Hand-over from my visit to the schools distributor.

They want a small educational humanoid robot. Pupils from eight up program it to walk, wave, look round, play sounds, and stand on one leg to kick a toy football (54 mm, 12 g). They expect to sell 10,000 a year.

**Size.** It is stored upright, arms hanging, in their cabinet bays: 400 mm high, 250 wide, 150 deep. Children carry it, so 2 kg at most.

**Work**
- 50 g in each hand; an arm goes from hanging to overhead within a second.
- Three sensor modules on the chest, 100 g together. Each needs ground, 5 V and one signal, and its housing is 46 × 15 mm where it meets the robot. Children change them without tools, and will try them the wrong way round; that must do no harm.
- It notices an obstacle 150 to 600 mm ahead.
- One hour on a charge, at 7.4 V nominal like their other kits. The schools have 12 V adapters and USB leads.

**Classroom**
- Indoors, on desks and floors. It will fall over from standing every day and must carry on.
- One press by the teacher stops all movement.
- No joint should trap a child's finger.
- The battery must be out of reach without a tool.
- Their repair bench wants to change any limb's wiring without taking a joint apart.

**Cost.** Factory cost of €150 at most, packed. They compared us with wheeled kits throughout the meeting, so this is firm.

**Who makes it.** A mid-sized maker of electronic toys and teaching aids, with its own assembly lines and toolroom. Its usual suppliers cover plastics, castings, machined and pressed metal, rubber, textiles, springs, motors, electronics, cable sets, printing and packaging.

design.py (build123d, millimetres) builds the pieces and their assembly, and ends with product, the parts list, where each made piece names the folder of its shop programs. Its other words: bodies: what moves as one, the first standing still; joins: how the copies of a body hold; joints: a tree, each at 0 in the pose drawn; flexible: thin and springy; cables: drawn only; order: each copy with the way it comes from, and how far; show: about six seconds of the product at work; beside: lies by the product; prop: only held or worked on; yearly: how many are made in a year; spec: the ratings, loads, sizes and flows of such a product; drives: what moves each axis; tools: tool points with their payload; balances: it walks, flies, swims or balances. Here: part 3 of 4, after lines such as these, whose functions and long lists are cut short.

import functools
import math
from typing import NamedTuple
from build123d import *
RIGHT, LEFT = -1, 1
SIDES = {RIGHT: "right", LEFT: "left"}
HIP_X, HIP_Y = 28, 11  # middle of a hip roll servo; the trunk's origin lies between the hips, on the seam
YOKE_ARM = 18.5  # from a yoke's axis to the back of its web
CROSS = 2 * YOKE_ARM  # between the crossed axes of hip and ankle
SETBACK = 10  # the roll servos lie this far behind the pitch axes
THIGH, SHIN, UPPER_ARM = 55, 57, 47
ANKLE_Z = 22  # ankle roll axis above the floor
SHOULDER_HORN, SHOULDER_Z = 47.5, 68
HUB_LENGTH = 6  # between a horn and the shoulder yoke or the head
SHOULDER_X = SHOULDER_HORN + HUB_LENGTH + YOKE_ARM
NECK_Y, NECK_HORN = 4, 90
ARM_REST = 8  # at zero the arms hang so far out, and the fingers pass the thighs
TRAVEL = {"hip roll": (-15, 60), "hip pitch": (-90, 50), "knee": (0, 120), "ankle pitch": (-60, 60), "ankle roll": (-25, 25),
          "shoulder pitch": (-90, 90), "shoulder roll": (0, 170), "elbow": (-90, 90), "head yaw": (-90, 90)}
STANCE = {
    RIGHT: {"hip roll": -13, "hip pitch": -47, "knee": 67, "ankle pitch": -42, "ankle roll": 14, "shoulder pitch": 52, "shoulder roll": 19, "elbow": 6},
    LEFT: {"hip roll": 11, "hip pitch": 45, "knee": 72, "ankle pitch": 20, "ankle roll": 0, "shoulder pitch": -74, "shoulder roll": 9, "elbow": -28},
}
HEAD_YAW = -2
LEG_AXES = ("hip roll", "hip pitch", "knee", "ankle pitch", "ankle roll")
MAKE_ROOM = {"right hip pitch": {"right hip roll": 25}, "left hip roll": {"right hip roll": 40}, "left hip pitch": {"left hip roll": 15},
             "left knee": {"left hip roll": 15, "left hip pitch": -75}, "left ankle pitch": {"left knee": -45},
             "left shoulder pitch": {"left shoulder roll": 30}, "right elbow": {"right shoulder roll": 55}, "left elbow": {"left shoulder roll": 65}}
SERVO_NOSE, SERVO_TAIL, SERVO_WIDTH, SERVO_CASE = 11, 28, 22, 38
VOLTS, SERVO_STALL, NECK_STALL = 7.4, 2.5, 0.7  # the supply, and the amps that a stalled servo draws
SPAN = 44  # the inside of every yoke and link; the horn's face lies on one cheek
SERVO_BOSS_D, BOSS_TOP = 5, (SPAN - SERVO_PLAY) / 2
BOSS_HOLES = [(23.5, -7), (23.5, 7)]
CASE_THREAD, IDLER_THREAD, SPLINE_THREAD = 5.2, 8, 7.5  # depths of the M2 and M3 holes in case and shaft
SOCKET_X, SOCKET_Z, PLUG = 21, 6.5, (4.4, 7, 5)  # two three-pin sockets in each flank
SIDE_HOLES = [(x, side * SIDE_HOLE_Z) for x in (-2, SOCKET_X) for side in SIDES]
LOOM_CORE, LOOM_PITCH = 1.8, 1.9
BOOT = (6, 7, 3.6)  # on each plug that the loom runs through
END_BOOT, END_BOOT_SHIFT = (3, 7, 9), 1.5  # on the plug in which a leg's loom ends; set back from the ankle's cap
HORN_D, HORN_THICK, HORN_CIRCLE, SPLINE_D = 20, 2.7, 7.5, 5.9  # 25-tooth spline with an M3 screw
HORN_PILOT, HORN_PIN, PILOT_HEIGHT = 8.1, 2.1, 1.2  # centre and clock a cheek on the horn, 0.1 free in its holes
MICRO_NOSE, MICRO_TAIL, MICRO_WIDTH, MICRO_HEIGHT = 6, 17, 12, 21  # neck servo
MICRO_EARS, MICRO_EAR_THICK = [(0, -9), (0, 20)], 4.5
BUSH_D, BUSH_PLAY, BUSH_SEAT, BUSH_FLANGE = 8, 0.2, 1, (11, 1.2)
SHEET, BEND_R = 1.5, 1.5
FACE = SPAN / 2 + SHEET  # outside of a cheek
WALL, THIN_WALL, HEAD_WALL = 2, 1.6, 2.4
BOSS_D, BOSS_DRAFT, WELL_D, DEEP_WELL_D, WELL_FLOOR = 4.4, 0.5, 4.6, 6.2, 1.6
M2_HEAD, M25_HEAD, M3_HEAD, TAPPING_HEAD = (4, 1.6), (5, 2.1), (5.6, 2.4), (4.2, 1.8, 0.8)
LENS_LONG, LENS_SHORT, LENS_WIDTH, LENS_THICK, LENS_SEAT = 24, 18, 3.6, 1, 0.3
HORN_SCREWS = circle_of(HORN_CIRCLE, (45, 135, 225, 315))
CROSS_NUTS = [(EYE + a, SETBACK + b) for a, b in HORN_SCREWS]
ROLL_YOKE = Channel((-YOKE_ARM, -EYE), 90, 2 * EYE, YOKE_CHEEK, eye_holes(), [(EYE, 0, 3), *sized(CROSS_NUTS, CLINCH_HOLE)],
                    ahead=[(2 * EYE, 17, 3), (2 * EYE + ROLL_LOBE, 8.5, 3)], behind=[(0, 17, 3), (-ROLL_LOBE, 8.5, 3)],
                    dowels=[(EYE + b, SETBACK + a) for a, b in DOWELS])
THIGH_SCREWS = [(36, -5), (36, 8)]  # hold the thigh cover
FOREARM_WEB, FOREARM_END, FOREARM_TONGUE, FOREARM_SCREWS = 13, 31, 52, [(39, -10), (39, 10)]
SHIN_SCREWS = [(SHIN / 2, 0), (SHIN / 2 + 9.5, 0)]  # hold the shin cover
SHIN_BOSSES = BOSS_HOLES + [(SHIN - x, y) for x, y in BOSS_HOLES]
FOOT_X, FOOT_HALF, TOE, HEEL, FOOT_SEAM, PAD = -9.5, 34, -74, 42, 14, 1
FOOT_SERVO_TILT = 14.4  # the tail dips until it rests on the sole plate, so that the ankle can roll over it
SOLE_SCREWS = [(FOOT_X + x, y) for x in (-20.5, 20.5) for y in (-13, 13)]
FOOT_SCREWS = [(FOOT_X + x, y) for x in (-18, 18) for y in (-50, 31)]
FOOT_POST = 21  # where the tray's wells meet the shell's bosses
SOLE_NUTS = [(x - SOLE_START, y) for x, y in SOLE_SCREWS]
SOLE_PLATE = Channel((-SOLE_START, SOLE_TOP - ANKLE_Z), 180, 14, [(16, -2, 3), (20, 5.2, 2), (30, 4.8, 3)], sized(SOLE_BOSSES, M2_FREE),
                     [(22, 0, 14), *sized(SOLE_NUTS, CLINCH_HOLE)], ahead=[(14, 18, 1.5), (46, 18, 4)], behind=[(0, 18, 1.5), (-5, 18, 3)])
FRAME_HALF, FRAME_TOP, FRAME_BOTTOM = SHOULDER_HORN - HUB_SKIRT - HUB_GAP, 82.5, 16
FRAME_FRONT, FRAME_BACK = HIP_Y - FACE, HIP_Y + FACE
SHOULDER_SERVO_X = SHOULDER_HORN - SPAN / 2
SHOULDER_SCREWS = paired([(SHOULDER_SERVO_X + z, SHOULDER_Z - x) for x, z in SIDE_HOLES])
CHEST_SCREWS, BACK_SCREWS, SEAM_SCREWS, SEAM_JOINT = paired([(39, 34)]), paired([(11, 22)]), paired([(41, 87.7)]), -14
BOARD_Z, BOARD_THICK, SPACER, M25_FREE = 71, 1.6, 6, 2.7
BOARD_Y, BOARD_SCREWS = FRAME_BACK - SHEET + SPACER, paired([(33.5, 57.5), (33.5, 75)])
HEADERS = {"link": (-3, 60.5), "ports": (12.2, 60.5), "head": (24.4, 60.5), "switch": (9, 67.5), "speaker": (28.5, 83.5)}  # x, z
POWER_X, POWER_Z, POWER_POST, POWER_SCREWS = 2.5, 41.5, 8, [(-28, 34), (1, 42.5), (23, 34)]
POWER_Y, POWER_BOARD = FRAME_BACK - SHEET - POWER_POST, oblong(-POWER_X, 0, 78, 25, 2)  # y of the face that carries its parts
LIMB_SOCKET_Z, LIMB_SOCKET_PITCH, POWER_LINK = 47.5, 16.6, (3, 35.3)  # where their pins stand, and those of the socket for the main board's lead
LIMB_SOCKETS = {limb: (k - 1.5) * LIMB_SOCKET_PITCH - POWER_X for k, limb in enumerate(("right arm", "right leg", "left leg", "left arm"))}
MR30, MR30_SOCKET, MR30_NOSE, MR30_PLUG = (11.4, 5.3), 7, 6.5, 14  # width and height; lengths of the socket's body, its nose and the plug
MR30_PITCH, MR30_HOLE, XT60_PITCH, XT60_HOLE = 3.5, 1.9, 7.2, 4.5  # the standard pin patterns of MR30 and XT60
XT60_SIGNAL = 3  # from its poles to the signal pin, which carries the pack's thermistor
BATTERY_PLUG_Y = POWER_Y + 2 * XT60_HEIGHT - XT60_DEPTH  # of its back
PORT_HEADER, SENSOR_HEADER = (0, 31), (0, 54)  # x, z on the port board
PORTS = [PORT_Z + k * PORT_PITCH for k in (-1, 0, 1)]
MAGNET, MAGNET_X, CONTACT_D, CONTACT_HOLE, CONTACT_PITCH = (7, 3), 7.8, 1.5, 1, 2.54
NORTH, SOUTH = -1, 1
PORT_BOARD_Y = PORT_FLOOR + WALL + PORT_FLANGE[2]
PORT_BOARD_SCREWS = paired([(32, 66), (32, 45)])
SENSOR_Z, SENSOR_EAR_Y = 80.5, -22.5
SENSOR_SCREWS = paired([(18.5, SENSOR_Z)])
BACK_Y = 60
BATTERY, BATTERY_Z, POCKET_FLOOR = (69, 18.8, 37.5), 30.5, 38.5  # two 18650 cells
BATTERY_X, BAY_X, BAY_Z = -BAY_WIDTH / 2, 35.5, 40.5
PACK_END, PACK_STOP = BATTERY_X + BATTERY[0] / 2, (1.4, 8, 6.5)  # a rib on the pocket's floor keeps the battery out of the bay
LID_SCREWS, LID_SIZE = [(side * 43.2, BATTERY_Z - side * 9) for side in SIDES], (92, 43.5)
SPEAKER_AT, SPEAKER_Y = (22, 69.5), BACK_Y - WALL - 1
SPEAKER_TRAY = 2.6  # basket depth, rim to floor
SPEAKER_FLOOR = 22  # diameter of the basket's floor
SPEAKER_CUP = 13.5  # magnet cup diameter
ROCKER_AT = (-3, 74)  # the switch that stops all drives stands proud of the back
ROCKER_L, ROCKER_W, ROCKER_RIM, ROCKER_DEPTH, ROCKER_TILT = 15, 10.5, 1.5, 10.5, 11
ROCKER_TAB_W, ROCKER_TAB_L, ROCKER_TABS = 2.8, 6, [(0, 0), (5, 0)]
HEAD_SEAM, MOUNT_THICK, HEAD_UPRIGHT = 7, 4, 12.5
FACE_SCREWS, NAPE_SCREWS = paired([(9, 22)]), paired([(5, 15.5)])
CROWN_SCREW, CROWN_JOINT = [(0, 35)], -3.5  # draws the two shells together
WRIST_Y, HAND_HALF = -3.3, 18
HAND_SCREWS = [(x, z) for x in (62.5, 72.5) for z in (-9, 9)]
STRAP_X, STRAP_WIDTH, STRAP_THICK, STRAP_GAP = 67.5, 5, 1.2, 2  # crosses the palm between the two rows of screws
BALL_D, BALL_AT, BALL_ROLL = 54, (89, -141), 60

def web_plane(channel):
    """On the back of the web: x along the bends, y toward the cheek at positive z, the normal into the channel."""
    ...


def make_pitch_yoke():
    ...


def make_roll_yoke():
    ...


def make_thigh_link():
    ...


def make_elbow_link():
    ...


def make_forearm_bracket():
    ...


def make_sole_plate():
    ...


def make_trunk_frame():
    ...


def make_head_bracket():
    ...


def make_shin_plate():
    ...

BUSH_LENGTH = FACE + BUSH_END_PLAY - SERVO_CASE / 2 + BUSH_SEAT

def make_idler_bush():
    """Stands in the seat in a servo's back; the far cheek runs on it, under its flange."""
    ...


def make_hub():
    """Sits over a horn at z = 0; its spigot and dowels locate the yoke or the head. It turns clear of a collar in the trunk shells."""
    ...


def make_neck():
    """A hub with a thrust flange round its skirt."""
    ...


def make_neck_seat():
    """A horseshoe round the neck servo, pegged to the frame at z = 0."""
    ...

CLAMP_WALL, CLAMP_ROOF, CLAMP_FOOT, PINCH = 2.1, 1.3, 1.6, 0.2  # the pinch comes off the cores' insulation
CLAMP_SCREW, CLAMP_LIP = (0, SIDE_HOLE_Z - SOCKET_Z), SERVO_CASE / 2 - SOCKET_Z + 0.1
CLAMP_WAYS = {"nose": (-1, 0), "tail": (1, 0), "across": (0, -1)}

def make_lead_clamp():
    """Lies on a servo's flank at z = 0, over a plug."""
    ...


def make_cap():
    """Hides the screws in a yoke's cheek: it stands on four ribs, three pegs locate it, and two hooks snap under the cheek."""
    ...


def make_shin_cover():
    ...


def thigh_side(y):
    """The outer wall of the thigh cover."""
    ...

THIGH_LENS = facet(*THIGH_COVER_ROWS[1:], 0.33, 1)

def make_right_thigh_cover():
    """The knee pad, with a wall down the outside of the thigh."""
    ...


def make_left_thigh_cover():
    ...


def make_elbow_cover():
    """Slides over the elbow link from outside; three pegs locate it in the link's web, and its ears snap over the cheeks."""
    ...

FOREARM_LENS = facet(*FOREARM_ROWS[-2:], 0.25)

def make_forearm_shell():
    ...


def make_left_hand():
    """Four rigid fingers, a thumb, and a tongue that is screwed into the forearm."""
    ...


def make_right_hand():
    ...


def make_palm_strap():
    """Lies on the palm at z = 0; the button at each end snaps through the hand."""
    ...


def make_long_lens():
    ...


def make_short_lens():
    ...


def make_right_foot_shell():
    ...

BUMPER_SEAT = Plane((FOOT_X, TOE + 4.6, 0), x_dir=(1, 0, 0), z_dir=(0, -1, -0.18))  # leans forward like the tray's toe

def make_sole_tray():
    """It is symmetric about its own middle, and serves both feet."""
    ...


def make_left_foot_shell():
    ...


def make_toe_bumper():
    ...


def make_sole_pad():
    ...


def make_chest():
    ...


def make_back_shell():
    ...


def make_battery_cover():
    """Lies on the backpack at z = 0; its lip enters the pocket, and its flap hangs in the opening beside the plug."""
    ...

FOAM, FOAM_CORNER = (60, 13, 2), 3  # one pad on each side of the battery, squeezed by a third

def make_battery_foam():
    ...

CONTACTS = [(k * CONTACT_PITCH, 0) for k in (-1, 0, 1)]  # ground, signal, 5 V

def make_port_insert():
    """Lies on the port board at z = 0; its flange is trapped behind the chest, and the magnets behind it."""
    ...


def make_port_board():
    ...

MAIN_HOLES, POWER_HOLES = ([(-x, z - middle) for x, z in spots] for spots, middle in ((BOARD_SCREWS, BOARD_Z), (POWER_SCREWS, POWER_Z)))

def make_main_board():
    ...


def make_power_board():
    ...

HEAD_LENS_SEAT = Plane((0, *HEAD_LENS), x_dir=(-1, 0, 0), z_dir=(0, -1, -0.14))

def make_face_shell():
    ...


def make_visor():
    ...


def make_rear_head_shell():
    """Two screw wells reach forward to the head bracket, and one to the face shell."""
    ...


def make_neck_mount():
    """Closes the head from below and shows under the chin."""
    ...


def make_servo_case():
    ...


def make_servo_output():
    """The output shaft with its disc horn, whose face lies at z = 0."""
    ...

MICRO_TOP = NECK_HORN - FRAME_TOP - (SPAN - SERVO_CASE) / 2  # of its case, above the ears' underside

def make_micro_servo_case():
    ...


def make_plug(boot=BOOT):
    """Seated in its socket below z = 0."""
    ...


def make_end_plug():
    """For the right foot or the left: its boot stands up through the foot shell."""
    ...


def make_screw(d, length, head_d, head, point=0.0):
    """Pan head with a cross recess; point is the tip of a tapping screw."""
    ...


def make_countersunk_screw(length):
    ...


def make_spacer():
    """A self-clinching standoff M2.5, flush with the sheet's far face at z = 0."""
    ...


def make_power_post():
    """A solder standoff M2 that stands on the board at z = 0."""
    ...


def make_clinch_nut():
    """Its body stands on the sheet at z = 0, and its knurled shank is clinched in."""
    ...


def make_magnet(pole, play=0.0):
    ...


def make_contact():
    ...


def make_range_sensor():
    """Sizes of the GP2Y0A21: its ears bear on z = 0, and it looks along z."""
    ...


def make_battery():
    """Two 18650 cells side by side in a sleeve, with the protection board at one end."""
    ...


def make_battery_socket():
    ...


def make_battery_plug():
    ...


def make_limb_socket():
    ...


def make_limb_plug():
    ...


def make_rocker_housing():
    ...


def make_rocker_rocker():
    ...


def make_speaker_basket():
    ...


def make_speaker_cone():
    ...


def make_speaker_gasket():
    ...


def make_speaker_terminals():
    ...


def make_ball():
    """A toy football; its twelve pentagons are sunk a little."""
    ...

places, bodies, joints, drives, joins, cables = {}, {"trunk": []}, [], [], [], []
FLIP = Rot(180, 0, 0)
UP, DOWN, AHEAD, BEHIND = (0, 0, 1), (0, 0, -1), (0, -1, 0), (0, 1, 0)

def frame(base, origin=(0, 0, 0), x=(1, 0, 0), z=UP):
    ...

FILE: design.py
def point(base, *xyz):
    return [round(v, 3) for v in (base * Pos(*xyz)).position]


def heading(base, way):
    return [round(v, 6) for v in (base * Pos(*way)).position - base.position]


def put(piece, body, *spots):
    """Places copies of a piece on a body, and gives their names."""
    names = [f"{piece}-{len(places.setdefault(piece, [])) + k + 1}" for k in range(len(spots))]
    places[piece] += spots
    bodies.setdefault(body, []).extend(names)
    return names


def step(copies, base, way=UP, travel=25):
    return {"put": copies, "from": heading(base, way), "travel": travel}


def fit(piece, body, place, way=UP, travel=25):
    return step(put(piece, body, place), place, way, travel)


def fasten(screw, body, face, spots=((0, 0),)):
    """Screws whose heads bear on the plane face."""
    return step(put(screw, body, *(face * Pos(x, y) for x, y in spots)), face)


def group(name, steps, base, way, travel=60):
    return [{"group": name, "steps": steps}, step([f"@{name}"], base, way, travel)]


def over_pilot(closing, cheeks, sense):
    """A joint slides together with its cheek clear of the horn's pilot, and then drops onto it; sense is 1 if the cheeks move and -1 if the servo does."""
    lift = heading(cheeks, (0, 0, sense * (PILOT_HEIGHT + 0.1)))
    return {"put": closing["put"], "path": [lift, [round(v * closing["travel"], 3) for v in closing["from"]]]}


def jointed(name, steps, base, way, travel, cheeks, sense):
    built, closing = group(name, steps, base, way, travel)
    return [built, over_pilot(closing, cheeks, sense)]


def join(fitted, host, how):
    joins.extend([copy, host["put"][0], how] for copy in fitted["put"])
    return fitted


def clinched(sheet, body, face, spots):
    """The step that puts a bracket, and the one that presses its nuts in."""
    return [sheet, join(step(put("Clinch nut", body, *(face * Pos(x, y) for x, y in spots)), face, UP, 8), sheet, "press")]


def inside_web(place, channel):
    return place * Location(web_plane(channel)) * Pos(0, 0, SHEET)


def servo(name, parent, child, case, case_body, horn, sense, angle, micro=False):
    """One axis: the joint, its drive, and the servo's two pieces. case and horn lie on the axis; sense is the joint's positive direction."""
    kind, horn_body = "Neck servo" if micro else "Servo", child if case_body == parent else parent
    parts = put(f"{kind} case", case_body, case) + put(f"{kind} output", horn_body, horn * Pos(0, 0, SPAN / 2))
    low, high = TRAVEL[name.removeprefix("right ").removeprefix("left ")]
    joints.append({"name": name, "type": "hinge", "on": parent, "moves": child, "at": point(horn, 0, 0, 0), "axis": sense, "range": [low - angle, high - angle],
                   **({"after": MAKE_ROOM[name]} if name in MAKE_ROOM else {})})
    drives.append({"joint": name, "by": parts, **({"rated": 0.075, "peak": 0.22, "speed": 500} if micro else {"rated": 0.62, "peak": 1.86, "speed": 430}),
                   "brake": False})
    return parts


def case_screws(body, case, spots=BOSS_HOLES, seat=FACE):
    return [fasten("Case screw", body, face * Pos(0, 0, seat), spots) for face in (case, case * FLIP)]


def bearing(cheeks, horn_body, case_body):
    """Closes a joint: one cheek is screwed to the horn, the other runs on the idler bush."""
    back = cheeks * FLIP * Pos(0, 0, SERVO_CASE / 2 - BUSH_SEAT)
    return [fasten("Horn screw", horn_body, cheeks * Pos(0, 0, FACE), HORN_SCREWS), fasten("Spline screw", horn_body, cheeks * Pos(0, 0, SPAN / 2 + PILOT_HEIGHT)),
            fit("Idler bush", case_body, back), fasten("Idler screw", case_body, back * Pos(0, 0, BUSH_LENGTH + BUSH_FLANGE[1]))]

def yoke_web(yoke):
    """Inside a pitch yoke's web."""
    return frame(yoke, (SHEET - YOKE_ARM, 0, 0), BEHIND, (1, 0, 0))


def socket(case, flank, z):
    """The mouth of a servo's socket, with x toward the tail; flank is the sign of its y."""
    return frame(case, (SOCKET_X, flank * SERVO_WIDTH / 2, z), z=(0, flank, 0))


def facing(case, base, way):
    """Which flank of a servo looks that way."""
    return math.copysign(1, Vector(heading(case, BEHIND)).dot(Vector(heading(base, way))))


def plug_in(body, parts, mouth, piece="Plug", travel=7):
    return join(fit(piece, body, mouth, UP, travel), {"put": parts}, "press")  # the plugs latch in their sockets


def tap(body, parts, case, flank, z, end=False):
    """Plugs a limb's loom into a servo and screws it down there; gives the steps, and the ways out of the boot: x along the cores, y along their row."""
    mouth = socket(case, flank, z)
    turn = -math.copysign(1, flank * z)
    clamp = mouth * Rot(0, 0, 90 - 90 * turn)
    if end:
        steps, ways = [plug_in(body, parts, clamp, "End plug", 15)], {"up": frame(clamp, (0, END_BOOT_SHIFT, END_BOOT[2]), UP, (-1, 0, 0))}
    else:
        steps = [plug_in(body, parts, mouth), fit("Lead clamp", body, clamp, UP, 7)]
        ways = {name: frame(mouth, (x * BOOT[0] / 2, y * turn * BOOT[1] / 2, LOOM_CORE / 2), (x, y * turn, 0)) for name, (x, y) in CLAMP_WAYS.items()}
    return [*steps, fasten("Case screw", body, clamp * Pos(0, 0, CLAMP_FOOT), [CLAMP_SCREW])], ways


def leg_frames(trunk, side):
    """Hip, thigh, shin, ankle and foot, each with its origin on the axis that moves it."""
    angle = STANCE[side]
    hip = trunk * Pos(side * HIP_X, HIP_Y, 0) * Rot(0, -side * angle["hip roll"], 0)
    thigh = hip * Pos(0, -SETBACK, -CROSS) * Rot(angle["hip pitch"], 0, 0)
    shin = thigh * Pos(0, 0, -THIGH) * Rot(angle["knee"], 0, 0)
    ankle = shin * Pos(0, 0, -SHIN) * Rot(angle["ankle pitch"], 0, 0)
    return hip, thigh, shin, ankle, ankle * Pos(0, SETBACK, -CROSS) * Rot(0, -side * angle["ankle roll"], 0)


def arm_frames(trunk, side):
    angle = STANCE[side]
    shoulder = trunk * Pos(side * SHOULDER_X, 0, SHOULDER_Z) * Rot(angle["shoulder pitch"], 0, 0)
    upper = shoulder * Rot(0, -side * (ARM_REST + angle["shoulder roll"]), 0)
    return shoulder, upper, upper * Pos(0, 0, -UPPER_ARM) * Rot(0, -side * angle["elbow"], 0)


TRUNK = Pos(0, 0, ANKLE_Z) * leg_frames(Location(), RIGHT)[-1].inverse()  # the right sole lies flat on the floor
HEAD = TRUNK * Pos(0, NECK_Y, NECK_HORN + HUB_LENGTH) * Rot(0, 0, HEAD_YAW)
outlets = {}  # where a loom leaves each servo's plug


def lay_out_leg(side):
    """Gives the steps that build the leg aside, lay its loom on it and put it in the frame; and those that hang on the closed foot and plug it in."""
    word, angle = SIDES[side], STANCE[side]
    hip, thigh, shin, ankle, foot = leg_frames(TRUNK, side)
    HIP, THIGH_BODY, SHIN_BODY, ANKLE, FOOT = (f"{word} {link}" for link in ("hip", "thigh", "shin", "ankle", "foot"))
    inward, across, rolling = (-side, 0, 0), heading(hip, (1, 0, 0)), (0, -side, 0)
    roll_case, hip_roll = frame(TRUNK, (side * HIP_X, HIP_Y, 0), UP, AHEAD), frame(hip, x=UP, z=AHEAD)
    hip_pitch, pitch_case = frame(hip, (0, -SETBACK, -CROSS), DOWN, inward), frame(thigh, x=DOWN, z=inward)
    knee, knee_case = pitch_case * Pos(THIGH, 0, 0), frame(shin, x=DOWN, z=inward)
    ankle_case, ankle_pitch = frame(shin, (0, 0, -SHIN), UP, inward), frame(ankle, x=UP, z=inward)
    ankle_roll, sole = frame(ankle, (0, SETBACK, -CROSS), DOWN, AHEAD), frame(foot, x=(side, 0, 0), z=rolling)
    foot_case = sole * Rot(0, 0, -FOOT_SERVO_TILT) * (FLIP if side == RIGHT else Location())
    link, floor, shin_out = frame(thigh, x=DOWN, z=(-1, 0, 0)), foot * Pos(0, 0, -ANKLE_Z), knee_case * FLIP * Pos(0, 0, BOSS_TOP + SHEET)
    axes = {"hip roll": ("trunk", HIP, roll_case, "trunk", hip_roll, heading(hip, rolling)),
            "hip pitch": (HIP, THIGH_BODY, pitch_case, THIGH_BODY, hip_pitch, across),
            "knee": (THIGH_BODY, SHIN_BODY, knee_case, SHIN_BODY, knee, across), "ankle pitch": (SHIN_BODY, ANKLE, ankle_case, SHIN_BODY, ankle_pitch, across),
            "ankle roll": (ANKLE, FOOT, foot_case, FOOT, ankle_roll, heading(foot, rolling))}
    unit = {axis: servo(f"{word} {axis}", *sizes, angle[axis]) for axis, sizes in axes.items()}
    taps = {"hip roll": ("trunk", roll_case, facing(roll_case, TRUNK, (side, 0, 0)), -SOCKET_Z),
            "hip pitch": (THIGH_BODY, pitch_case, facing(pitch_case, thigh, BEHIND), SOCKET_Z),
            "knee": (SHIN_BODY, knee_case, facing(knee_case, shin, BEHIND), -SOCKET_Z),
            "ankle pitch": (SHIN_BODY, ankle_case, facing(ankle_case, shin, BEHIND), -SOCKET_Z),
            "ankle roll": (FOOT, foot_case, facing(foot_case, foot, UP), -SOCKET_Z, True)}

    def plugged(axis):
        steps, outlets[side, axis] = tap(taps[axis][0], unit[axis], *taps[axis][1:])
        return steps

    def on_foot(spots):  # seen from below
        return [(-side * x, -y) for x, y in spots]

    hip_cross = [*clinched(fit("Roll yoke", HIP, hip_roll), HIP, inside_web(hip_roll, ROLL_YOKE), CROSS_NUTS),
                 hip_yoke := fit("Pitch yoke", HIP, hip_pitch, (1, 0, 0)), fasten("Case screw", HIP, yoke_web(hip_pitch), HORN_SCREWS)]
    upper = [fit("Thigh link", THIGH_BODY, link), step(unit["hip pitch"], thigh, UP, 40), *case_screws(THIGH_BODY, pitch_case),
             *jointed(f"{word} hip cross", hip_cross, hip, UP, 40, hip_pitch, 1), *bearing(hip_pitch, HIP, THIGH_BODY),
             join(fit("Cap", HIP, hip_pitch * FLIP * Pos(0, 0, FACE)), hip_yoke, "snap")]
    two_servos = [step(unit["knee"], shin), step(unit["ankle pitch"], shin, DOWN),
                  *(fit("Shin plate", SHIN_BODY, face * Pos(0, 0, BOSS_TOP)) for face in (knee_case, knee_case * FLIP)),
                  *case_screws(SHIN_BODY, knee_case, SHIN_BOSSES, BOSS_TOP + SHEET)]
    leg = [step(unit["hip roll"], TRUNK), *jointed(f"{word} thigh", upper, hip, DOWN, 50, hip_roll, 1), *bearing(hip_roll, HIP, "trunk"),
           *jointed(f"{word} shin", two_servos, thigh, DOWN, 35, knee, -1), *bearing(knee, THIGH_BODY, SHIN_BODY),
           *(s for axis in LEG_AXES[:-1] for s in plugged(axis))]
    in_frame = [*group(f"{word} leg", leg, TRUNK, DOWN, 40), *case_screws("trunk", roll_case)]

    roll_yoke = clinched(fit("Roll yoke", ANKLE, ankle_roll), ANKLE, inside_web(ankle_roll, ROLL_YOKE), CROSS_NUTS)
    pitch_yoke = fit("Pitch yoke", ANKLE, ankle_pitch, (1, 0, 0))
    middle = floor * Pos(-side * FOOT_X, 0, 0)
    tray = fit("Sole tray", FOOT, middle * Pos(-FOOT_X, 0, 0), DOWN, 30)
    lower = [*clinched(fit("Sole plate", FOOT, sole), FOOT, inside_web(sole, SOLE_PLATE), SOLE_NUTS),
             step(unit["ankle roll"], foot, UP, 35), *case_screws(FOOT, foot_case),
             *jointed(f"{word} ankle yoke", roll_yoke, ankle, UP, 35, ankle_roll, 1), *bearing(ankle_roll, ANKLE, FOOT),
             tray, fasten("Sole screw", FOOT, floor * Pos(0, 0, PAD) * FLIP, on_foot(SOLE_SCREWS)),
             fit(f"{word.title()} foot shell", FOOT, floor, UP, 70),
             fasten("Tapping screw", FOOT, floor * Pos(0, 0, FOOT_POST - WELL_FLOOR) * FLIP, on_foot(FOOT_SCREWS)),
             join(fit("Toe bumper", FOOT, middle * Pos(-FOOT_X, 0, 0) * Location(BUMPER_SEAT)), tray, "glue"),
             join(fit("Sole pad", FOOT, middle, DOWN), tray, "glue"),
             pitch_yoke, fasten("Case screw", ANKLE, yoke_web(ankle_pitch), HORN_SCREWS)]
    cover, outside = fit(f"{word.title()} thigh cover", THIGH_BODY, link, BEHIND, 50), link if side == RIGHT else link * FLIP
    lens = link * Pos(0, 0, (-side - 1) * THIGH_LENS.origin.Z) * Location(THIGH_LENS) * Pos(0, 0, -LENS_SEAT) * Rot(0, 0, 180)
    finish = [*jointed(f"{word} foot", lower, ankle, DOWN, 40, ankle_pitch, 1), *bearing(ankle_pitch, ANKLE, SHIN_BODY), *plugged("ankle roll"),
              join(fit("Cap", ANKLE, ankle_pitch * FLIP * Pos(0, 0, FACE)), pitch_yoke, "snap"),
              fit("Shin cover", SHIN_BODY, shin_out), fasten("Horn screw", SHIN_BODY, shin_out * Pos(0, 0, THIN_WALL), SHIN_SCREWS), cover,
              *(fasten("Cover screw", THIGH_BODY, outside * Pos(x, -side * y, thigh_side(y) - 0.05)) for x, y in THIGH_SCREWS),
              join(fit("Long lens", THIGH_BODY, lens), cover, "glue")]
    return in_frame, finish


def lay_out_arm(side):
    """Gives the steps that build the arm aside with its three servos, lay its loom on it and put it in the frame."""
    word, angle = SIDES[side], STANCE[side]
    shoulder, upper, fore = arm_frames(TRUNK, side)
    SHOULDER, UPPER, FORE = (f"{word} {link}" for link in ("shoulder", "upper arm", "forearm"))
    outward, rolling = (side, 0, 0), (0, -side, 0)
    pitch_case = frame(TRUNK, (side * SHOULDER_SERVO_X, 0, SHOULDER_Z), DOWN, outward)
    horn = frame(shoulder, (side * (SHOULDER_SERVO_X - SHOULDER_X), 0, 0), DOWN, outward)
    yoke, roll_case, elbow_case = frame(shoulder, x=outward, z=AHEAD), frame(upper, x=DOWN, z=AHEAD), frame(fore, x=DOWN, z=AHEAD)
    elbow, link, bracket = roll_case * Pos(UPPER_ARM, 0, 0), frame(upper, x=DOWN, z=rolling), frame(fore, x=DOWN, z=rolling)
    axes = {"shoulder pitch": ("trunk", SHOULDER, pitch_case, "trunk", horn, heading(TRUNK, (1, 0, 0))),
            "shoulder roll": (SHOULDER, UPPER, roll_case, UPPER, yoke, heading(upper, rolling)),
            "elbow": (UPPER, FORE, elbow_case, FORE, elbow, heading(upper, rolling))}
    unit = {axis: servo(f"{word} {axis}", *sizes, angle[axis]) for axis, sizes in axes.items()}
    taps = {"shoulder pitch": ("trunk", pitch_case, facing(pitch_case, TRUNK, BEHIND), SOCKET_Z), "shoulder roll": (UPPER, roll_case, -side, SOCKET_Z),
            "elbow": (FORE, elbow_case, -side, -SOCKET_Z)}

    def plugged(axis):
        steps, outlets[side, axis] = tap(taps[axis][0], unit[axis], *taps[axis][1:])
        return steps

    seat, yoke_step = horn * Pos(0, 0, SPAN / 2), fit("Pitch yoke", SHOULDER, yoke, (1, 0, 0))
    add_yoke = [fasten("Spline screw", SHOULDER, seat * Pos(0, 0, PILOT_HEIGHT)), fit("Shoulder hub", SHOULDER, seat), yoke_step,
                fasten("Hub screw", SHOULDER, yoke_web(yoke), HORN_SCREWS)]

    shell, link_step = fit("Forearm shell", FORE, bracket, BEHIND, 50), fit("Elbow link", UPPER, link)
    hand, palm = fit(f"{word.title()} hand", FORE, bracket, AHEAD), frame(bracket, (0, WRIST_Y - WALL, 0), z=AHEAD)
    forearm = [fit("Forearm bracket", FORE, bracket), step(unit["elbow"], fore, UP, 40), *case_screws(FORE, elbow_case),
               shell, fasten("Tapping screw", FORE, frame(bracket, (0, FOREARM_WEB - SHEET, 0), z=AHEAD), FOREARM_SCREWS),
               hand, fasten("Long tapping screw", FORE, palm, HAND_SCREWS), join(fit("Palm strap", FORE, palm * Pos(STRAP_X, 0, 0)), hand, "snap"),
               join(fit("Short lens", FORE, bracket * Location(FOREARM_LENS) * Pos(0, 0, -LENS_SEAT) * Rot(0, 0, 180)), shell, "glue")]
    arm = [link_step, step(unit["shoulder roll"], upper, UP, 40), *case_screws(UPPER, roll_case),
           *jointed(f"{word} forearm", forearm, upper, DOWN, 35, elbow, -1), *bearing(elbow, UPPER, FORE),
           join(fit("Elbow cover", UPPER, link, BEHIND, 40), link_step, "snap")]
    whole = [step(unit["shoulder pitch"], TRUNK), *add_yoke, *jointed(f"{word} upper arm", arm, shoulder, outward, 35, yoke, -1), *bearing(yoke, SHOULDER, UPPER),
             *(join(fit("Cap", SHOULDER, face * Pos(0, 0, FACE)), yoke_step, "snap") for face in (yoke, yoke * FLIP)),
             *(s for axis in axes for s in plugged(axis))]
    return [*group(f"{word} arm", whole, TRUNK, outward, 50),
            fasten("Case screw", "trunk", frame(TRUNK, (0, FRAME_FRONT, 0), z=AHEAD), [(x, z) for x, z in SHOULDER_SCREWS if x * side > 0])]


def from_front(y, z=0.0, x=0.0):
    return frame(TRUNK, (x, y, z), z=AHEAD)


def from_behind(y, z=0.0, x=0.0):
    return frame(TRUNK, (x, y, z), (-1, 0, 0), BEHIND)


def lay_out_head():
    """Gives the steps that put the neck servo in the frame, and those that add the head."""
    ears, seat = TRUNK * Pos(0, NECK_Y, FRAME_TOP), HEAD * Pos(0, 0, -HUB_LENGTH)
    unit = servo("head yaw", "trunk", "head", ears, "trunk", seat * Pos(0, 0, -SPAN / 2), heading(TRUNK, UP), HEAD_YAW, micro=True)
    in_frame = [step(unit, TRUNK, UP, 30), fasten("Case screw", "trunk", ears * Rot(0, 180, 0) * Pos(0, 0, SHEET), MICRO_EARS),
                fit("Neck seat", "trunk", ears), fasten("Spline screw", "head", seat * Pos(0, 0, PILOT_HEIGHT)), fit("Neck", "head", seat)]
    face = fit("Face shell", "head", HEAD, AHEAD, 45)
    return in_frame, [fit("Neck mount", "head", HEAD), fit("Head bracket", "head", frame(HEAD, z=AHEAD), BEHIND),
                      fasten("Neck screw", "head", HEAD * Pos(0, 0, MOUNT_THICK + SHEET), HORN_SCREWS),
                      face, fasten("Long tapping screw", "head", frame(HEAD, (0, SHEET - HEAD_UPRIGHT, 0), (-1, 0, 0), BEHIND), FACE_SCREWS),
                      fit("Rear head shell", "head", HEAD, BEHIND, 45),
                      fasten("Horn screw", "head", frame(HEAD, (0, HEAD_UPRIGHT + WELL_FLOOR, 0), (-1, 0, 0), BEHIND), NAPE_SCREWS),
                      fasten("Long tapping screw", "head", frame(HEAD, (0, CROWN_JOINT + WELL_FLOOR, 0), (-1, 0, 0), BEHIND), CROWN_SCREW),
                      join(fit("Visor", "head", HEAD, (0, -1, 0.5)), face, "glue"),
                      join(fit("Short lens", "head", HEAD * Location(HEAD_LENS_SEAT)), face, "glue")]


def lay_out_power_board():
    """Gives the steps that slide the power board into the frame from the left, and plug in the limbs."""
    face = from_behind(POWER_Y, POWER_Z)
    board = fit("Power board", "trunk", face * Pos(0, 0, -BOARD_THICK))
    mouths = [frame(TRUNK, (x, POWER_Y + MR30[1] / 2, LIMB_SOCKET_Z)) for x in LIMB_SOCKETS.values()]
    parts = [step(put("Power post", "trunk", *(face * Pos(*spot) for spot in POWER_HOLES)), face), fit("Battery socket", "trunk", from_behind(POWER_Y, BAY_Z, BAY_X)),
             step(put("Limb socket", "trunk", *mouths), face)]
    plugs = step(put("Limb plug", "trunk", *(mouth * Pos(0, 0, MR30_SOCKET + MR30_PLUG) * Rot(0, 180, 0) for mouth in mouths)), TRUNK, UP, MR30_NOSE + 1)
    joins.extend([*pair, "press"] for pair in zip(plugs["put"], parts[-1]["put"]))
    return [*group("power board", [board, *(join(part, board, "solder") for part in parts)], TRUNK, (1, 0, 0), 90),
            fasten("Case screw", "trunk", from_behind(FRAME_BACK, POWER_Z), POWER_HOLES), plugs]


def lay_out_switch():
    """The rocker stands at on, with its upper end pressed in."""
    panel = from_behind(BACK_Y, *reversed(ROCKER_AT)) * Rot(0, 0, 90)
    pivot = panel * Pos(0, 0, ROCKER_RIM / 2)
    parts = put("Power switch", "trunk", panel) + put("Power switch rocker", "rocker", pivot * Rot(0, 2 * ROCKER_TILT, 0) * Pos(0, 0, -ROCKER_RIM / 2))
    joints.append({"name": "power switch", "type": "hinge", "on": "trunk", "moves": "rocker", "at": point(pivot, 0, 0, 0), "axis": heading(pivot, AHEAD),
                   "range": [0, 2 * ROCKER_TILT], "holds_by": parts})
    return step(parts, panel)


def lay_out_trunk():
    """Gives the steps that close the trunk: chest, power board, main board, back shell and battery."""
    board = fit("Port board", "trunk", from_front(PORT_BOARD_Y + BOARD_THICK))
    ports = [board]
    for z in PORTS:
        base = from_front(PORT_BOARD_Y, z)
        insert, contacts = fit("Port insert", "trunk", base), step(put("Port contact", "trunk", *(base * Pos(*spot) for spot in CONTACTS)), base)
        magnets = put("Port magnet", "trunk", base * Pos(NORTH * MAGNET_X, 0)) + put("South magnet", "trunk", base * Pos(SOUTH * MAGNET_X, 0))
        ports += [join(contacts, board, "solder"), step(magnets, base), insert]
    chest = [fit("Chest", "trunk", TRUNK), fit("Range sensor", "trunk", from_front(SENSOR_EAR_Y, SENSOR_Z), DOWN, 35),
             fasten("Tapping screw", "trunk", from_behind(SENSOR_EAR_Y + SHEET), SENSOR_SCREWS),
             *group("ports", ports, TRUNK, BEHIND, 40), fasten("Tapping screw", "trunk", from_behind(PORT_BOARD_Y + BOARD_THICK), PORT_BOARD_SCREWS)]
    back = fit("Back shell", "trunk", TRUNK)
    grille = from_behind(SPEAKER_Y, *reversed(SPEAKER_AT))
    speaker = [copy for part in ("gasket", "basket", "cone", "terminals") for copy in put(f"Speaker {part}", "trunk", grille)]
    joins.append([speaker[0], *back["put"], "glue"])
    switch = lay_out_switch()
    joins.append([switch["put"][0], *back["put"], "snap"])
    plug = fit("Battery plug", "trunk", from_behind(BATTERY_PLUG_Y, BAY_Z, BAY_X) * Rot(0, 180, 0), DOWN, 30)
    lid = fit("Battery cover", "trunk", from_behind(BACK_Y, BATTERY_Z))
    lid_foam = fit("Battery foam", "trunk", from_behind(BACK_Y - FOAM[2], BATTERY_Z, BATTERY_X), DOWN)
    return [*group("chest", chest, TRUNK, AHEAD, 45), fasten("Long tapping screw", "trunk", from_behind(FRAME_FRONT + SHEET), CHEST_SCREWS),
            *lay_out_power_board(), fit("Main board", "trunk", from_behind(BOARD_Y, BOARD_Z)),
            fasten("Board screw", "trunk", from_behind(BOARD_Y + BOARD_THICK), BOARD_SCREWS),
            *group("back", [back, step(speaker, TRUNK, AHEAD, 75), switch], TRUNK, BEHIND, 75),
            fasten("Back screw", "trunk", from_behind(POCKET_FLOOR), BACK_SCREWS),
            fasten("Long tapping screw", "trunk", from_behind(SEAM_JOINT + WELL_FLOOR), SEAM_SCREWS),
            join(fit("Battery foam", "trunk", from_behind(POCKET_FLOOR, BATTERY_Z, BATTERY_X), UP, 30), back, "glue"),
            join(plug, {"put": ["Battery socket-1"]}, "press"),  # while the battery is held beside its pocket
            fit("Battery", "trunk", TRUNK * Pos(BATTERY_X, (POCKET_FLOOR + BACK_Y) / 2, BATTERY_Z), BEHIND, 30),
            *group("battery cover", [lid, join(lid_foam, lid, "glue")], TRUNK, BEHIND, 20),
            fasten("Tapping screw", "trunk", from_behind(BACK_Y + WALL), [(-x, z) for x, z in LID_SCREWS])]


order = clinched(fit("Trunk frame", "trunk", from_front(HIP_Y)), "trunk", from_front(FRAME_BACK - SHEET), BACK_SCREWS)
order.append(join(step(put("Board spacer", "trunk", *(from_behind(FRAME_BACK - SHEET, z, x) for x, z in BOARD_SCREWS)), TRUNK, AHEAD, 8), order[0], "press"))
legs, arms, (neck, head) = [lay_out_leg(side) for side in SIDES], [lay_out_arm(side) for side in SIDES], lay_out_head()
order += [*neck, *(s for in_frame, _ in reversed(legs) for s in in_frame), *(s for arm in arms for s in arm), *lay_out_trunk(), *head,
          *(s for _, finish in legs for s in finish)]
order.append(fit("Ball", "ball", Pos(*BALL_AT, BALL_D / 2) * Rot(-8, 7, -4)))
joints.append({"name": "ball", "type": "slide", "on": "trunk", "moves": "ball", "at": [*BALL_AT, BALL_D / 2], "axis": AHEAD, "range": [0, BALL_ROLL],
               "loose": True})

# Supply rails:
#   battery, 7.4 V, 30 A and 45 A for 3 s behind its protection board -> XT60I -> power board; all 17 servos stalled draw 41 A
#   limb rails, 7.4 V, each through a fuse, a transistor and a 15 A MR30: legs 12.5 A stalled on 15 A, arms 7.5 A stalled on 10 A.
#     Three loose cores of 0.75 mm2 (plus, ground, half-duplex bus) run down each limb, and each servo taps them, so a 3 A plug carries one servo's 2.5 A.
#     Each servo has its own driver, potentiometer and overload cut-out, and no brake
#   main board's feed, 7.4 V, 2 A resettable fuse and a transistor -> link lead; from it the neck servo, 0.7 A on a 1 A fuse -> head lead
#   stop: the rocker in the back holds all five transistors on through the switch and link leads; off, or with a lead broken, every drive is cut
#   5 V, 0.5 A, from a step-down converter: amplifier and speaker, and through the ports lead the range sensor and the chest ports behind a resettable fuse
#   3.3 V, 0.15 A, from a linear regulator, which USB feeds too while the drives are off: controller, memory, inertial sensor, radio
#   charge jack, 12 V -> blocking diode -> charger, 8.4 V and 1 A, which watches the pack's thermistor -> link lead -> 2 A resettable fuse -> battery
CORE_D, WIRE_D, POWER_D = 1.3, 1, 2.6  # a core between two boards, a signal wire, the battery's wires
# No plug fits another's socket on the main board: link, head and switch are JST PH of 6, 3 and 2 pins, ports is JST ZH, speaker is PicoBlade
HEADER_HEIGHTS = {"link": 6, "head": 6, "switch": 6, "ports": 4.5, "speaker": 4.5}
CORE_SPREAD, PORT_PLUG_Y, SENSOR_PLUG_Y = 2, PORT_BOARD_Y + BOARD_THICK + 4.3, PORT_BOARD_Y + BOARD_THICK + 5.7
# The slack of each loom hangs free, behind the legs and below the shoulder yokes; the knee's is laid forward between the two servos, inside the plates.
# Where it lies in this stance: link, point (x outward) and direction. From boot to boot a loom is 116 long at the hip, 64 at the knee,
# 82 at the ankle, 120 at the shoulder and 78 at the elbow, on both sides, which is enough for the whole travel
SLACK = {
    RIGHT: {
        "hip": [("trunk", (44, 19, -6), (0.3, 0.1, -1)), ("hip", (30, 7, -35), (0.1, -0.3, -0.9)), ("thigh", (29, 15, 1), (-0.3, 0.3, -1)),
                ("thigh", (11, 13, -18), (-0.9, 0, -0.3))],
        "knee": [("thigh", (-8, 7, -35), (0, -1, -0.7)), ("thigh", (-4, -1, -38), (0.9, -0.7, -0.1)), ("shin", (9, 14, 7), (0.9, 0, -0.8)),
                 ("shin", (11, 14, -7), (-0.7, 0, -1))],
        "ankle": [("shin", (3, 19, -54), (-0.3, 1, -0.9)), ("foot", (20, 21, 49), (0.7, 0.7, -0.5)), ("foot", (28, 23, 40), (0.6, -0.4, -0.9))],
        "shoulder": [("trunk", (36, 12, 36), (0.8, 0, -0.8)), ("trunk", (55, 15, 31), (0.9, 0.6, -0.2)), ("trunk", (68, 30, 29), (0.7, 1, 0)),
                     ("upper arm", (-19, 15, -45), (0.4, 0.5, 0.7)), ("upper arm", (-14, 13, -26), (0.2, -0.9, 0.7))],
        "elbow": [("upper arm", (-14, -20, -44), (-0.1, -0.9, -0.7)), ("upper arm", (-14, -27, -58), (0.1, 0.1, -1)),
                  ("forearm", (-14, -20, -20), (0.1, 0.9, -0.5))],
    },
    LEFT: {
        "hip": [("trunk", (51, 16, 0), (1, -0.1, -0.5)), ("hip", (45, 11, -29), (0.1, 0.4, -0.9)), ("thigh", (33, 15, -25), (-1, -0.1, -0.3)),
                ("thigh", (16, 14, -24), (-1, -0.1, 0.2))],
        "knee": [("thigh", (-10, 9, -34), (-0.4, -0.9, -1)), ("thigh", (-10, 3, -38), (0.4, -1, -0.4)), ("shin", (3, 13, 8), (1, 0, -0.3)),
                 ("shin", (11, 13, -5), (-0.1, 0, -1))],
        "ankle": [("shin", (3, 23, -54), (-0.2, 1, -0.2)), ("foot", (13, 29, 30), (1, 0.3, 0.2)), ("foot", (28, 20, 30), (0.3, -1, -0.3))],
        "shoulder": [("trunk", (36, 12, 36), (1, 0, -0.9)), ("trunk", (54, 13, 30), (1, -0.1, -0.6)), ("trunk", (70, 1, 16), (0.3, -1, -0.4)),
                     ("upper arm", (-14, 36, -29), (-0.3, -1, -0.1)), ("upper arm", (-14, 15, -25), (0.1, -1, 0.4))],
        "elbow": [("upper arm", (-12, -17, -39), (-0.1, -1, -0.5)), ("upper arm", (-19, -29, -52), (-0.6, 0, -0.9)),
                  ("forearm", (-15, -25, -22), (0.1, 1, -0.7))],
    },
}
# The ways of the leads inside the trunk: point and direction. Those of switch and speaker are 130 long and lie in loops, so that they are plugged
# with the back shell beside the robot. The battery's, 60 to 70 long, hang in its bay, so that it comes out before its plug is pulled
WAYS = {
    "right arm": [((-38, 25, 79), (-0.9, -0.4, 0.1)), ((-45, 19, 75), (-0.3, -0.8, -1)), ((-41, 14, 64), (0.9, -0.2, -1))],
    "left arm": [((28, 22, 78), (0.9, -0.9, 0.5)), ((36, 16, 78), (1, -0.5, -0.5)), ((41, 14, 70), (0, -0.1, -1))],
    "right leg": [((-24, 24, 79), (-1, -0.3, 0)), ((-34, 21, 76), (-0.8, -0.2, -0.5)), ((-44, 18, 61), (-0.2, -0.1, -1))],
    "left leg": [((18, 22, 79), (0.9, -0.4, 0)), ((29, 18, 75), (0.8, -0.2, -0.6)), ((40, 17, 57), (0.2, 0, -0.9))],
    "link": [((0, 20, 21), (-0.2, -0.6, 0)), ((-3, 11, 30), (-0.1, -0.2, 1)), ((-3, 25, 56), (-0.3, 1, 0.6)), ((4, 53, 54), (-0.8, 0.8, 0.9)),
             ((0, 53, 58), (-0.9, -0.8, 0.9))],
    "ports": [((15, 8, 37), (0.6, 1, 0.7)), ((15, 24, 55), (-0.4, 1, 0.4)), ((9, 35, 54), (-0.7, 1, -0.4)), ((9, 50, 55), (0.5, 0.2, 1))],
    "head": [((12, 22, 58), (0.5, 0.9, -0.1)), ((12, 34, 56), (-0.3, 0.9, -0.2)), ((16, 53, 56), (1, 0.3, 0.5))],
    "sensor": [((-1, -15, 58), (-0.2, 0.3, 1)), ((-2, -17, 65), (0.1, -0.7, 1))],
    "switch": [((12, 52, 71), (0.8, 0.2, 1)), ((22, 52, 80), (1, -0.1, 0.5)), ((42, 52, 73), (0.1, 0.1, -1)), ((19, 48, 62), (-0.7, -0.2, 0.2)),
               ((14, 46, 68), (0, -0.2, 1)), ((20, 47, 79), (0.5, 0.5, 1)), ((18, 51, 87), (-1, 0.2, 0.5)), ((8, 49, 84), (-0.9, -0.5, -0.9))],
    "speaker": [((35, 55, 80), (0.7, 0.6, -0.8)), ((43, 57, 64), (0.2, 0, -1)), ((43, 48, 52), (-0.1, -1, -0.1)), ((43, 36, 62), (0.1, -0.2, 0.7)),
                ((45, 43, 83), (0, 1, 0.3)), ((42, 53, 80), (-0.6, 0.4, -0.7)), ((27, 49, 67), (-0.8, 0.1, -0.9))],
    "battery plus": [((35.5, 57, 39.5), (0, 0.6, -1)), ((35.5, 58.5, 33), (0, 0, -0.9)), ((37.5, 54, 14), (0.3, -0.9, -0.6)), ((38.5, 49, 12.5), (0.1, -1, 0)),
                     ((39, 43, 15), (0.1, -1, 1)), ((38, 40, 22), (-0.2, 0, 0.9))],
    "battery minus": [((34.5, 54.5, 35), (-0.4, 0.9, -0.7)), ((31, 58.5, 26), (-0.1, 0.1, -0.8)), ((34, 55, 14.5), (0.5, -0.9, -0.7)),
                      ((36, 46.5, 13), (0.1, -1, 0.3)), ((35.5, 41, 17.5), (-0.2, -0.5, 1))],
    "thermistor": [((31, 58, 34), (-0.5, 0.2, -0.9)), ((31, 55, 14), (0.3, -0.9, -0.6)), ((33, 45, 15), (0, -0.8, 0.9))],
}


def lead(d, *stations, finish="black rubber"):
    """A cable through stations (body, frame, point, direction)."""
    through = [[body, point(base, *at), heading(base, Vector(way).normalized())] for body, base, at, way in stations]
    cables.append({"d": d, "finish": finish, "through": through})


def inside(at, way):
    return "trunk", TRUNK, at, way


def trunk_lead(name, d, start, end, finish="black rubber", aside=(0, 0, 0)):
    """aside shifts the way for one of two cores that run side by side."""
    lead(d, inside(*start), *(inside(tuple(Vector(at) + Vector(aside)), way) for at, way in WAYS[name]), inside(*end), finish=finish)


def loom(*stations, pitch=LOOM_PITCH):
    """Three cores through stations as for a lead. At both ends they lie in a row along the frame's y, at the first one with that pitch; between, in a bunch."""
    ways = [Vector(heading(base, way)).normalized() for _, base, _, way in stations]
    rows = [Vector(heading(stations[0][1], BEHIND))]
    for a, b in zip(ways, ways[1:]):
        rows.append(rows[-1] - (a + b) * (rows[-1].dot(b) / (1 + a.dot(b))))
    last = Vector(heading(stations[-1][1], BEHIND))
    twist = math.atan(ways[-1].cross(rows[-1]).dot(last) / rows[-1].dot(last)) / (len(rows) - 1)
    for core in (-1, 0, 1):
        bunched = core * LOOM_PITCH / 2, LOOM_PITCH * (2 / 3 - abs(core)) * math.sqrt(3) / 2
        offsets = [(core * pitch, 0), *[bunched] * (len(rows) - 2), (core * LOOM_PITCH, 0)]
        places_on_way = [Location(Plane(point(base, *at), x_dir=row, z_dir=way)) * Rot(0, 0, math.degrees(k * twist))
                         for k, ((_, base, at, _), row, way) in enumerate(zip(stations, rows, ways))]
        lead(LOOM_CORE, *((body, place, (*offset, 0), UP) for (body, *_), place, offset in zip(stations, places_on_way, offsets)))


def header(name, way, across):
    x, z = HEADERS[name]
    return (x + across, BOARD_Y + BOARD_THICK + HEADER_HEIGHTS[name], z), way


def wire_limbs(side):
    """Each loom is drawn from one plug's boot to the next."""
    word = SIDES[side]
    links = ("hip", "thigh", "shin", "ankle", "foot", "shoulder", "upper arm", "forearm")
    frames = dict(zip(links, leg_frames(TRUNK, side) + arm_frames(TRUNK, side)), trunk=TRUNK)

    def body(link):
        return link if link == "trunk" else f"{word} {link}"

    def by(link, at, way):  # x is outward
        return body(link), frames[link], (side * at[0], *at[1:]), (side * way[0], *way[1:])

    def slack(joint):
        return [by(*station) for station in SLACK[side][joint]]

    def leaves(link, axis, way, sense=1):
        return body(link), outlets[side, axis][way], (0, 0, 0), (sense, 0, 0)

    def enters(link, axis, way):
        return leaves(link, axis, way, -1)

    for limb, axis, way in ((f"{word} leg", "hip roll", "tail"), (f"{word} arm", "shoulder pitch", "nose")):
        plug = frame(TRUNK, (LIMB_SOCKETS[limb], POWER_Y + MR30[1] / 2, LIMB_SOCKET_Z + MR30_SOCKET + MR30_PLUG), UP, BEHIND)
        loom(("trunk", plug, (0, 0, 0), (1, 0, 0)), *(inside(*station) for station in WAYS[limb]), enters("trunk", axis, way), pitch=MR30_PITCH)
    loom(leaves("trunk", "hip roll", "nose"), *slack("hip"), enters("thigh", "hip pitch", "across"))
    loom(leaves("thigh", "hip pitch", "tail"), *slack("knee"), enters("shin", "knee", "nose"))
    loom(leaves("shin", "knee", "tail"), enters("shin", "ankle pitch", "tail"))
    loom(leaves("shin", "ankle pitch", "nose"), *slack("ankle"), enters("foot", "ankle roll", "up"))
    loom(leaves("trunk", "shoulder pitch", "tail"), *slack("shoulder"), enters("upper arm", "shoulder roll", "across"))
    loom(leaves("upper arm", "shoulder roll", "tail"), *slack("elbow"), enters("forearm", "elbow", "across"))


for limb_side in SIDES:
    wire_limbs(limb_side)
for pin, colour in zip(SIDES, ("black rubber", "red rubber")):  # of each lead's three or six cores two are drawn
    apart, beside = pin * CORE_SPREAD, (pin * CORE_D / 2, 0, 0)
    trunk_lead("link", CORE_D, ((POWER_LINK[0] + apart, POWER_Y + 2.8, POWER_LINK[1] - 6.2), DOWN), header("link", AHEAD, apart), colour, beside)
    trunk_lead("head", CORE_D, ((apart, 13, FRAME_TOP + MICRO_TOP - MICRO_HEIGHT), DOWN), header("head", AHEAD, apart), colour, beside)
    trunk_lead("sensor", CORE_D, ((SENSOR_HEADER[0] + apart, SENSOR_PLUG_Y, SENSOR_HEADER[1]), BEHIND), ((apart, SENSOR_EAR_Y + 3, SENSOR_Z - 6.5), UP), colour, beside)
    trunk_lead("ports", WIRE_D, ((PORT_HEADER[0] + apart, PORT_PLUG_Y, PORT_HEADER[1]), BEHIND), header("ports", AHEAD, apart), colour, (pin * WIRE_D / 2, 0, 0))
for pin, (tab, _) in zip(SIDES, ROCKER_TABS):
    lug = ROCKER_AT[0] + ROCKER_TAB_W / 2, BACK_Y - ROCKER_DEPTH - 0.6 * ROCKER_TAB_L, ROCKER_AT[1] + tab
    trunk_lead("switch", WIRE_D, header("switch", BEHIND, pin), (lug, (-1, 0, 0)), aside=(pin * 0.4, -pin * 0.5, 0))

for pin, colour in zip(SIDES, ("red rubber", "black rubber")):
    pad = SPEAKER_AT[0] + pin * SPEAKER_CUP / 10, SPEAKER_Y - SPEAKER_TRAY - 1.3, SPEAKER_AT[1] - (SPEAKER_FLOOR + SPEAKER_CUP) / 4
    trunk_lead("speaker", WIRE_D, header("speaker", BEHIND, pin * 0.6), (pad, (-0.5, 1, -1)), colour, (pin * 0.6, 0, 0))
trunk_lead("battery plus", POWER_D, ((BAY_X, BATTERY_PLUG_Y, BAY_Z + XT60_PITCH / 2), BEHIND), ((PACK_END, 42, 31.5), (-1, 0.3, 0.6)), "red rubber")
trunk_lead("battery minus", POWER_D, ((BAY_X, BATTERY_PLUG_Y, BAY_Z - XT60_PITCH / 2), BEHIND), ((PACK_END, 42, 28), (-1, 0.9, 0.8)))
trunk_lead("thermistor", WIRE_D, ((BAY_X - XT60_SIGNAL, BATTERY_PLUG_Y, BAY_Z), BEHIND), ((PACK_END, 46, 31), (-0.5, 0.5, 1)), "white rubber")


def copies(name, piece):
    return [piece.moved(place) for place in places[name]]


if __name__ == "__main__":
    assembly = Compound(children=[
        *copies("Trunk frame", make_trunk_frame()),  # Trunk frame
        *copies("Pitch yoke", make_pitch_yoke()),  # Pitch yoke
        *copies("Roll yoke", make_roll_yoke()),  # Roll yoke
        *copies("Thigh link", make_thigh_link()),  # Thigh link
        *copies("Shin plate", make_shin_plate()),  # Shin plate
        *copies("Sole plate", make_sole_plate()),  # Sole plate
        *copies("Elbow link", make_elbow_link()),  # Elbow link
        *copies("Forearm bracket", make_forearm_bracket()),  # Forearm bracket
        *copies("Head bracket", make_head_bracket()),  # Head bracket
        *copies("Chest", make_chest()),  # Chest
        *copies("Back shell", make_back_shell()),  # Back shell
        *copies("Battery cover", make_battery_cover()),  # Battery cover
        *copies("Face shell", make_face_shell()),  # Face shell
        *copies("Rear head shell", make_rear_head_shell()),  # Rear head shell
        *copies("Cap", make_cap()),  # Cap
        *copies("Elbow cover", make_elbow_cover()),  # Elbow cover
        *copies("Forearm shell", make_forearm_shell()),  # Forearm shell
        *copies("Right hand", make_right_hand()),  # Right hand
        *copies("Left hand", make_left_hand()),  # Left hand
        *copies("Right thigh cover", make_right_thigh_cover()),  # Right thigh cover
        *copies("Left thigh cover", make_left_thigh_cover()),  # Left thigh cover
        *copies("Shin cover", make_shin_cover()),  # Shin cover
        *copies("Right foot shell", make_right_foot_shell()),  # Right foot shell
        *copies("Left foot shell", make_left_foot_shell()),  # Left foot shell
        *copies("Sole tray", make_sole_tray()),  # Sole tray
        *copies("Visor", make_visor()),  # Visor
        *copies("Neck mount", make_neck_mount()),  # Neck mount
        *copies("Idler bush", make_idler_bush()),  # Idler bush
        *copies("Toe bumper", make_toe_bumper()),  # Toe bumper
        *copies("Port insert", make_port_insert()),  # Port insert
        *copies("Long lens", make_long_lens()),  # Long lens
        *copies("Short lens", make_short_lens()),  # Short lens
        *copies("Sole pad", make_sole_pad()),  # Sole pad
        *copies("Palm strap", make_palm_strap()),  # Palm strap
        *copies("Battery foam", make_battery_foam()),  # Battery foam
        *copies("Main board", make_main_board()),  # Main board
        *copies("Port board", make_port_board()),  # Port board
        *copies("Power board", make_power_board()),  # Power board
        *copies("Lead clamp", make_lead_clamp()),  # Lead clamp
        *copies("Neck seat", make_neck_seat()),  # Neck seat
        *copies("Shoulder hub", make_hub()),  # Shoulder hub
        *copies("Neck", make_neck()),  # Neck
        *copies("Servo case", make_servo_case()),  # Servo case
        *copies("Servo output", make_servo_output()),  # Servo output
        *copies("Neck servo case", make_micro_servo_case()),  # Neck servo case
        *copies("Neck servo output", make_servo_output()),  # Neck servo output
        *copies("Plug", make_plug()),  # Plug
        *copies("End plug", make_end_plug()),  # End plug
        *copies("Limb socket", make_limb_socket()),  # Limb socket
        *copies("Limb plug", make_limb_plug()),  # Limb plug
        *copies("Power switch", make_rocker_housing()),  # Power switch
        *copies("Power switch rocker", make_rocker_rocker()),  # Power switch rocker
        *copies("Range sensor", make_range_sensor()),  # Range sensor
        *copies("Battery", make_battery()),  # Battery
        *copies("Battery plug", make_battery_plug()),  # Battery plug
        *copies("Battery socket", make_battery_socket()),  # Battery socket
        *copies("Speaker basket", make_speaker_basket()),  # Speaker basket
        *copies("Speaker cone", make_speaker_cone()),  # Speaker cone
        *copies("Speaker gasket", make_speaker_gasket()),  # Speaker gasket
        *copies("Speaker terminals", make_speaker_terminals()),  # Speaker terminals
        *copies("Port magnet", make_magnet(NORTH)),  # Port magnet
        *copies("South magnet", make_magnet(SOUTH)),  # South magnet
        *copies("Port contact", make_contact()),  # Port contact
        *copies("Board spacer", make_spacer()),  # Board spacer
        *copies("Power post", make_power_post()),  # Power post
        *copies("Clinch nut", make_clinch_nut()),  # Clinch nut
        *copies("Horn screw", make_screw(2, 4, *M2_HEAD)),  # Horn screw
        *copies("Case screw", make_screw(2, 6, *M2_HEAD)),  # Case screw
        *copies("Board screw", make_screw(2.5, 6, *M25_HEAD)),  # Board screw
        *copies("Hub screw", make_screw(2, 10, *M2_HEAD)),  # Hub screw
        *copies("Neck screw", make_screw(2, 14, *M2_HEAD)),  # Neck screw
        *copies("Spline screw", make_screw(3, 6, *M3_HEAD)),  # Spline screw
        *copies("Idler screw", make_screw(3, 14, *M3_HEAD)),  # Idler screw
        *copies("Tapping screw", make_screw(2.2, 6.5, *TAPPING_HEAD)),  # Tapping screw
        *copies("Long tapping screw", make_screw(2.2, 13, *TAPPING_HEAD)),  # Long tapping screw
        *copies("Sole screw", make_countersunk_screw(5)),  # Sole screw
        *copies("Back screw", make_countersunk_screw(8)),  # Back screw
        *copies("Cover screw", make_countersunk_screw(10)),  # Cover screw
        *copies("Ball", make_ball()),  # Ball
    ])


def made(material, finish, *names, **words):
    return {name: {"folder": name.lower().replace(" ", "_"), "material": material, "finish": finish, **words} for name in names}


def tapped(d, start, end):
    return {"male": False, "d": d, "pitch": {2: 0.4, 3: 0.5}[d], "from": start, "to": end}


WHITE, BLACK = "#f4f3f8 plastic", "black plastic"
SERVO = f"serial bus servo {VOLTS} V, {SERVO_STALL} A stalled, 1.86 N m, 430 deg/s, metal gears 345:1, potentiometer, with aluminium disc horn"
NECK_SERVO = f"micro serial bus servo {VOLTS} V, {NECK_STALL} A stalled, 0.22 N m, metal gears, potentiometer, with aluminium disc horn"
ROCKER = "rectangular rocker switch 15 x 10.5, cut-out 13.5 x 8.5, 1-pole, 3 A"
SPEAKER = "small loudspeaker 28 x 5, 8 ohm, 0.5 W"
CASE_THREADS = [*(tapped(2, [x, y, way * BOSS_TOP], [x, y, way * (BOSS_TOP - CASE_THREAD)]) for x, y in BOSS_HOLES for way in (-1, 1)),
                *(tapped(2, [x, way * SERVO_WIDTH / 2, z], [x, way * (SERVO_WIDTH / 2 - CASE_THREAD), z]) for x, z in SIDE_HOLES for way in (-1, 1)),
                tapped(3, [0, 0, BUSH_SEAT - SERVO_CASE / 2], [0, 0, BUSH_SEAT + IDLER_THREAD - SERVO_CASE / 2])]
HORN_THREADS = [tapped(3, [0, 0, PILOT_HEIGHT], [0, 0, PILOT_HEIGHT - SPLINE_THREAD]), *(tapped(2, [x, y, 0], [x, y, -HORN_THICK]) for x, y in HORN_SCREWS)]

product = {
    "name": "Teaching humanoid",
    "yearly": 10000,
    "pieces": {
        **made("aluminium 5052-H32", "anodised aluminium", "Trunk frame", "Pitch yoke", "Roll yoke", "Thigh link", "Shin plate", "Sole plate", "Elbow link",
               "Forearm bracket", "Head bracket"),
        **made("PC-ABS", WHITE, "Chest", "Back shell", "Battery cover", "Face shell", "Rear head shell", "Cap", "Elbow cover", "Forearm shell", "Right hand",
               "Left hand", "Right thigh cover", "Left thigh cover", "Shin cover", "Right foot shell", "Left foot shell", "Sole tray"),
        **made("PC", "#0c0c0e plastic", "Visor"),
        **made("PC", "#0f5fb4 plastic", "Long lens", "Short lens"),
        **made("PC-ABS", BLACK, "Toe bumper"),
        **made("PA6", BLACK, "Neck mount", "Neck seat", "Port insert", "Lead clamp"),
        **made("acetal (POM)", BLACK, "Idler bush"),
        **made("acetal (POM)", BLACK, "Shoulder hub", folder="hub"),
        **made("acetal (POM)", WHITE, "Neck"),
        **made("rubber", "black rubber", "Sole pad", "Palm strap"),
        **made("foam", "dark grey foam", "Battery foam"),
        **made("FR4", "green", "Main board", "Port board", "Power board"),
        "Servo case": {"bought": SERVO, "material": "pa6, glass-filled", "finish": BLACK, "grams": 51, "threads": CASE_THREADS},
        "Servo output": {"bought": SERVO, "material": "aluminium", "finish": "black anodised aluminium", "grams": 4, "threads": HORN_THREADS},
        "Neck servo case": {"bought": NECK_SERVO, "material": "pa6, glass-filled", "finish": BLACK, "grams": 12,
                            "threads": [tapped(2, [x, y, 0], [x, y, MICRO_EAR_THICK]) for x, y in MICRO_EARS]},
        "Neck servo output": {"bought": NECK_SERVO, "material": "aluminium", "finish": "black anodised aluminium", "grams": 3, "threads": HORN_THREADS},
        "Plug": {"bought": "keyed three-pin servo plug, 2 mm pitch, 3 A, with a moulded tap on a through loom of three 0.75 mm2 cores", "material": "PA6",
                 "finish": BLACK, "grams": 0.4},
        "End plug": {"bought": "keyed three-pin servo plug, 2 mm pitch, 3 A, with a moulded boot and eye, on the end of a loom of three 0.75 mm2 cores",
                     "material": "PA6", "finish": BLACK, "grams": 0.5},
        "Limb socket": {"bought": "MR30 three-pole board socket, 15 A", "material": "PA6", "finish": "yellow plastic", "grams": 1.3},
        "Limb plug": {"bought": "MR30 three-pole plug, 15 A", "material": "PA6", "finish": "yellow plastic", "grams": 1.1},
        "Power switch": {"bought": ROCKER, "material": "pa66", "finish": BLACK, "grams": 1.4},
        "Power switch rocker": {"bought": ROCKER, "material": "pa66", "finish": "red plastic", "grams": 0.5},
        "Range sensor": {"bought": "infrared range sensor 5 V, 100 to 800 mm", "material": "ABS", "finish": BLACK, "grams": 3.6},
        "Battery": {"bought": "lithium-ion battery pack 2S 18650, 7.4 V 3000 mAh, 30 A, 45 A for 3 s, with balancing protection board and thermistor",
                    "material": "steel", "finish": "blue plastic", "grams": 100},
        "Battery plug": {"bought": "XT60I plug with signal pin, 30 A, 60 A peak", "material": "PA6", "finish": "yellow plastic", "grams": 3.6},
        "Battery socket": {"bought": "XT60I board socket with signal pin, 30 A, 60 A peak", "material": "PA6", "finish": "yellow plastic", "grams": 3.4},
        "Speaker basket": {"bought": SPEAKER, "material": "zinc steel", "finish": "zinc steel", "grams": 5.2},
        "Speaker cone": {"bought": SPEAKER, "material": "paper or polyester film", "finish": "black", "grams": 0.16, "flexible": True},
        "Speaker gasket": {"bought": SPEAKER, "material": "grey board", "finish": "grey", "grams": 0.08},
        "Speaker terminals": {"bought": SPEAKER, "material": "epoxy board with solder pads", "finish": "green", "grams": 0.03},
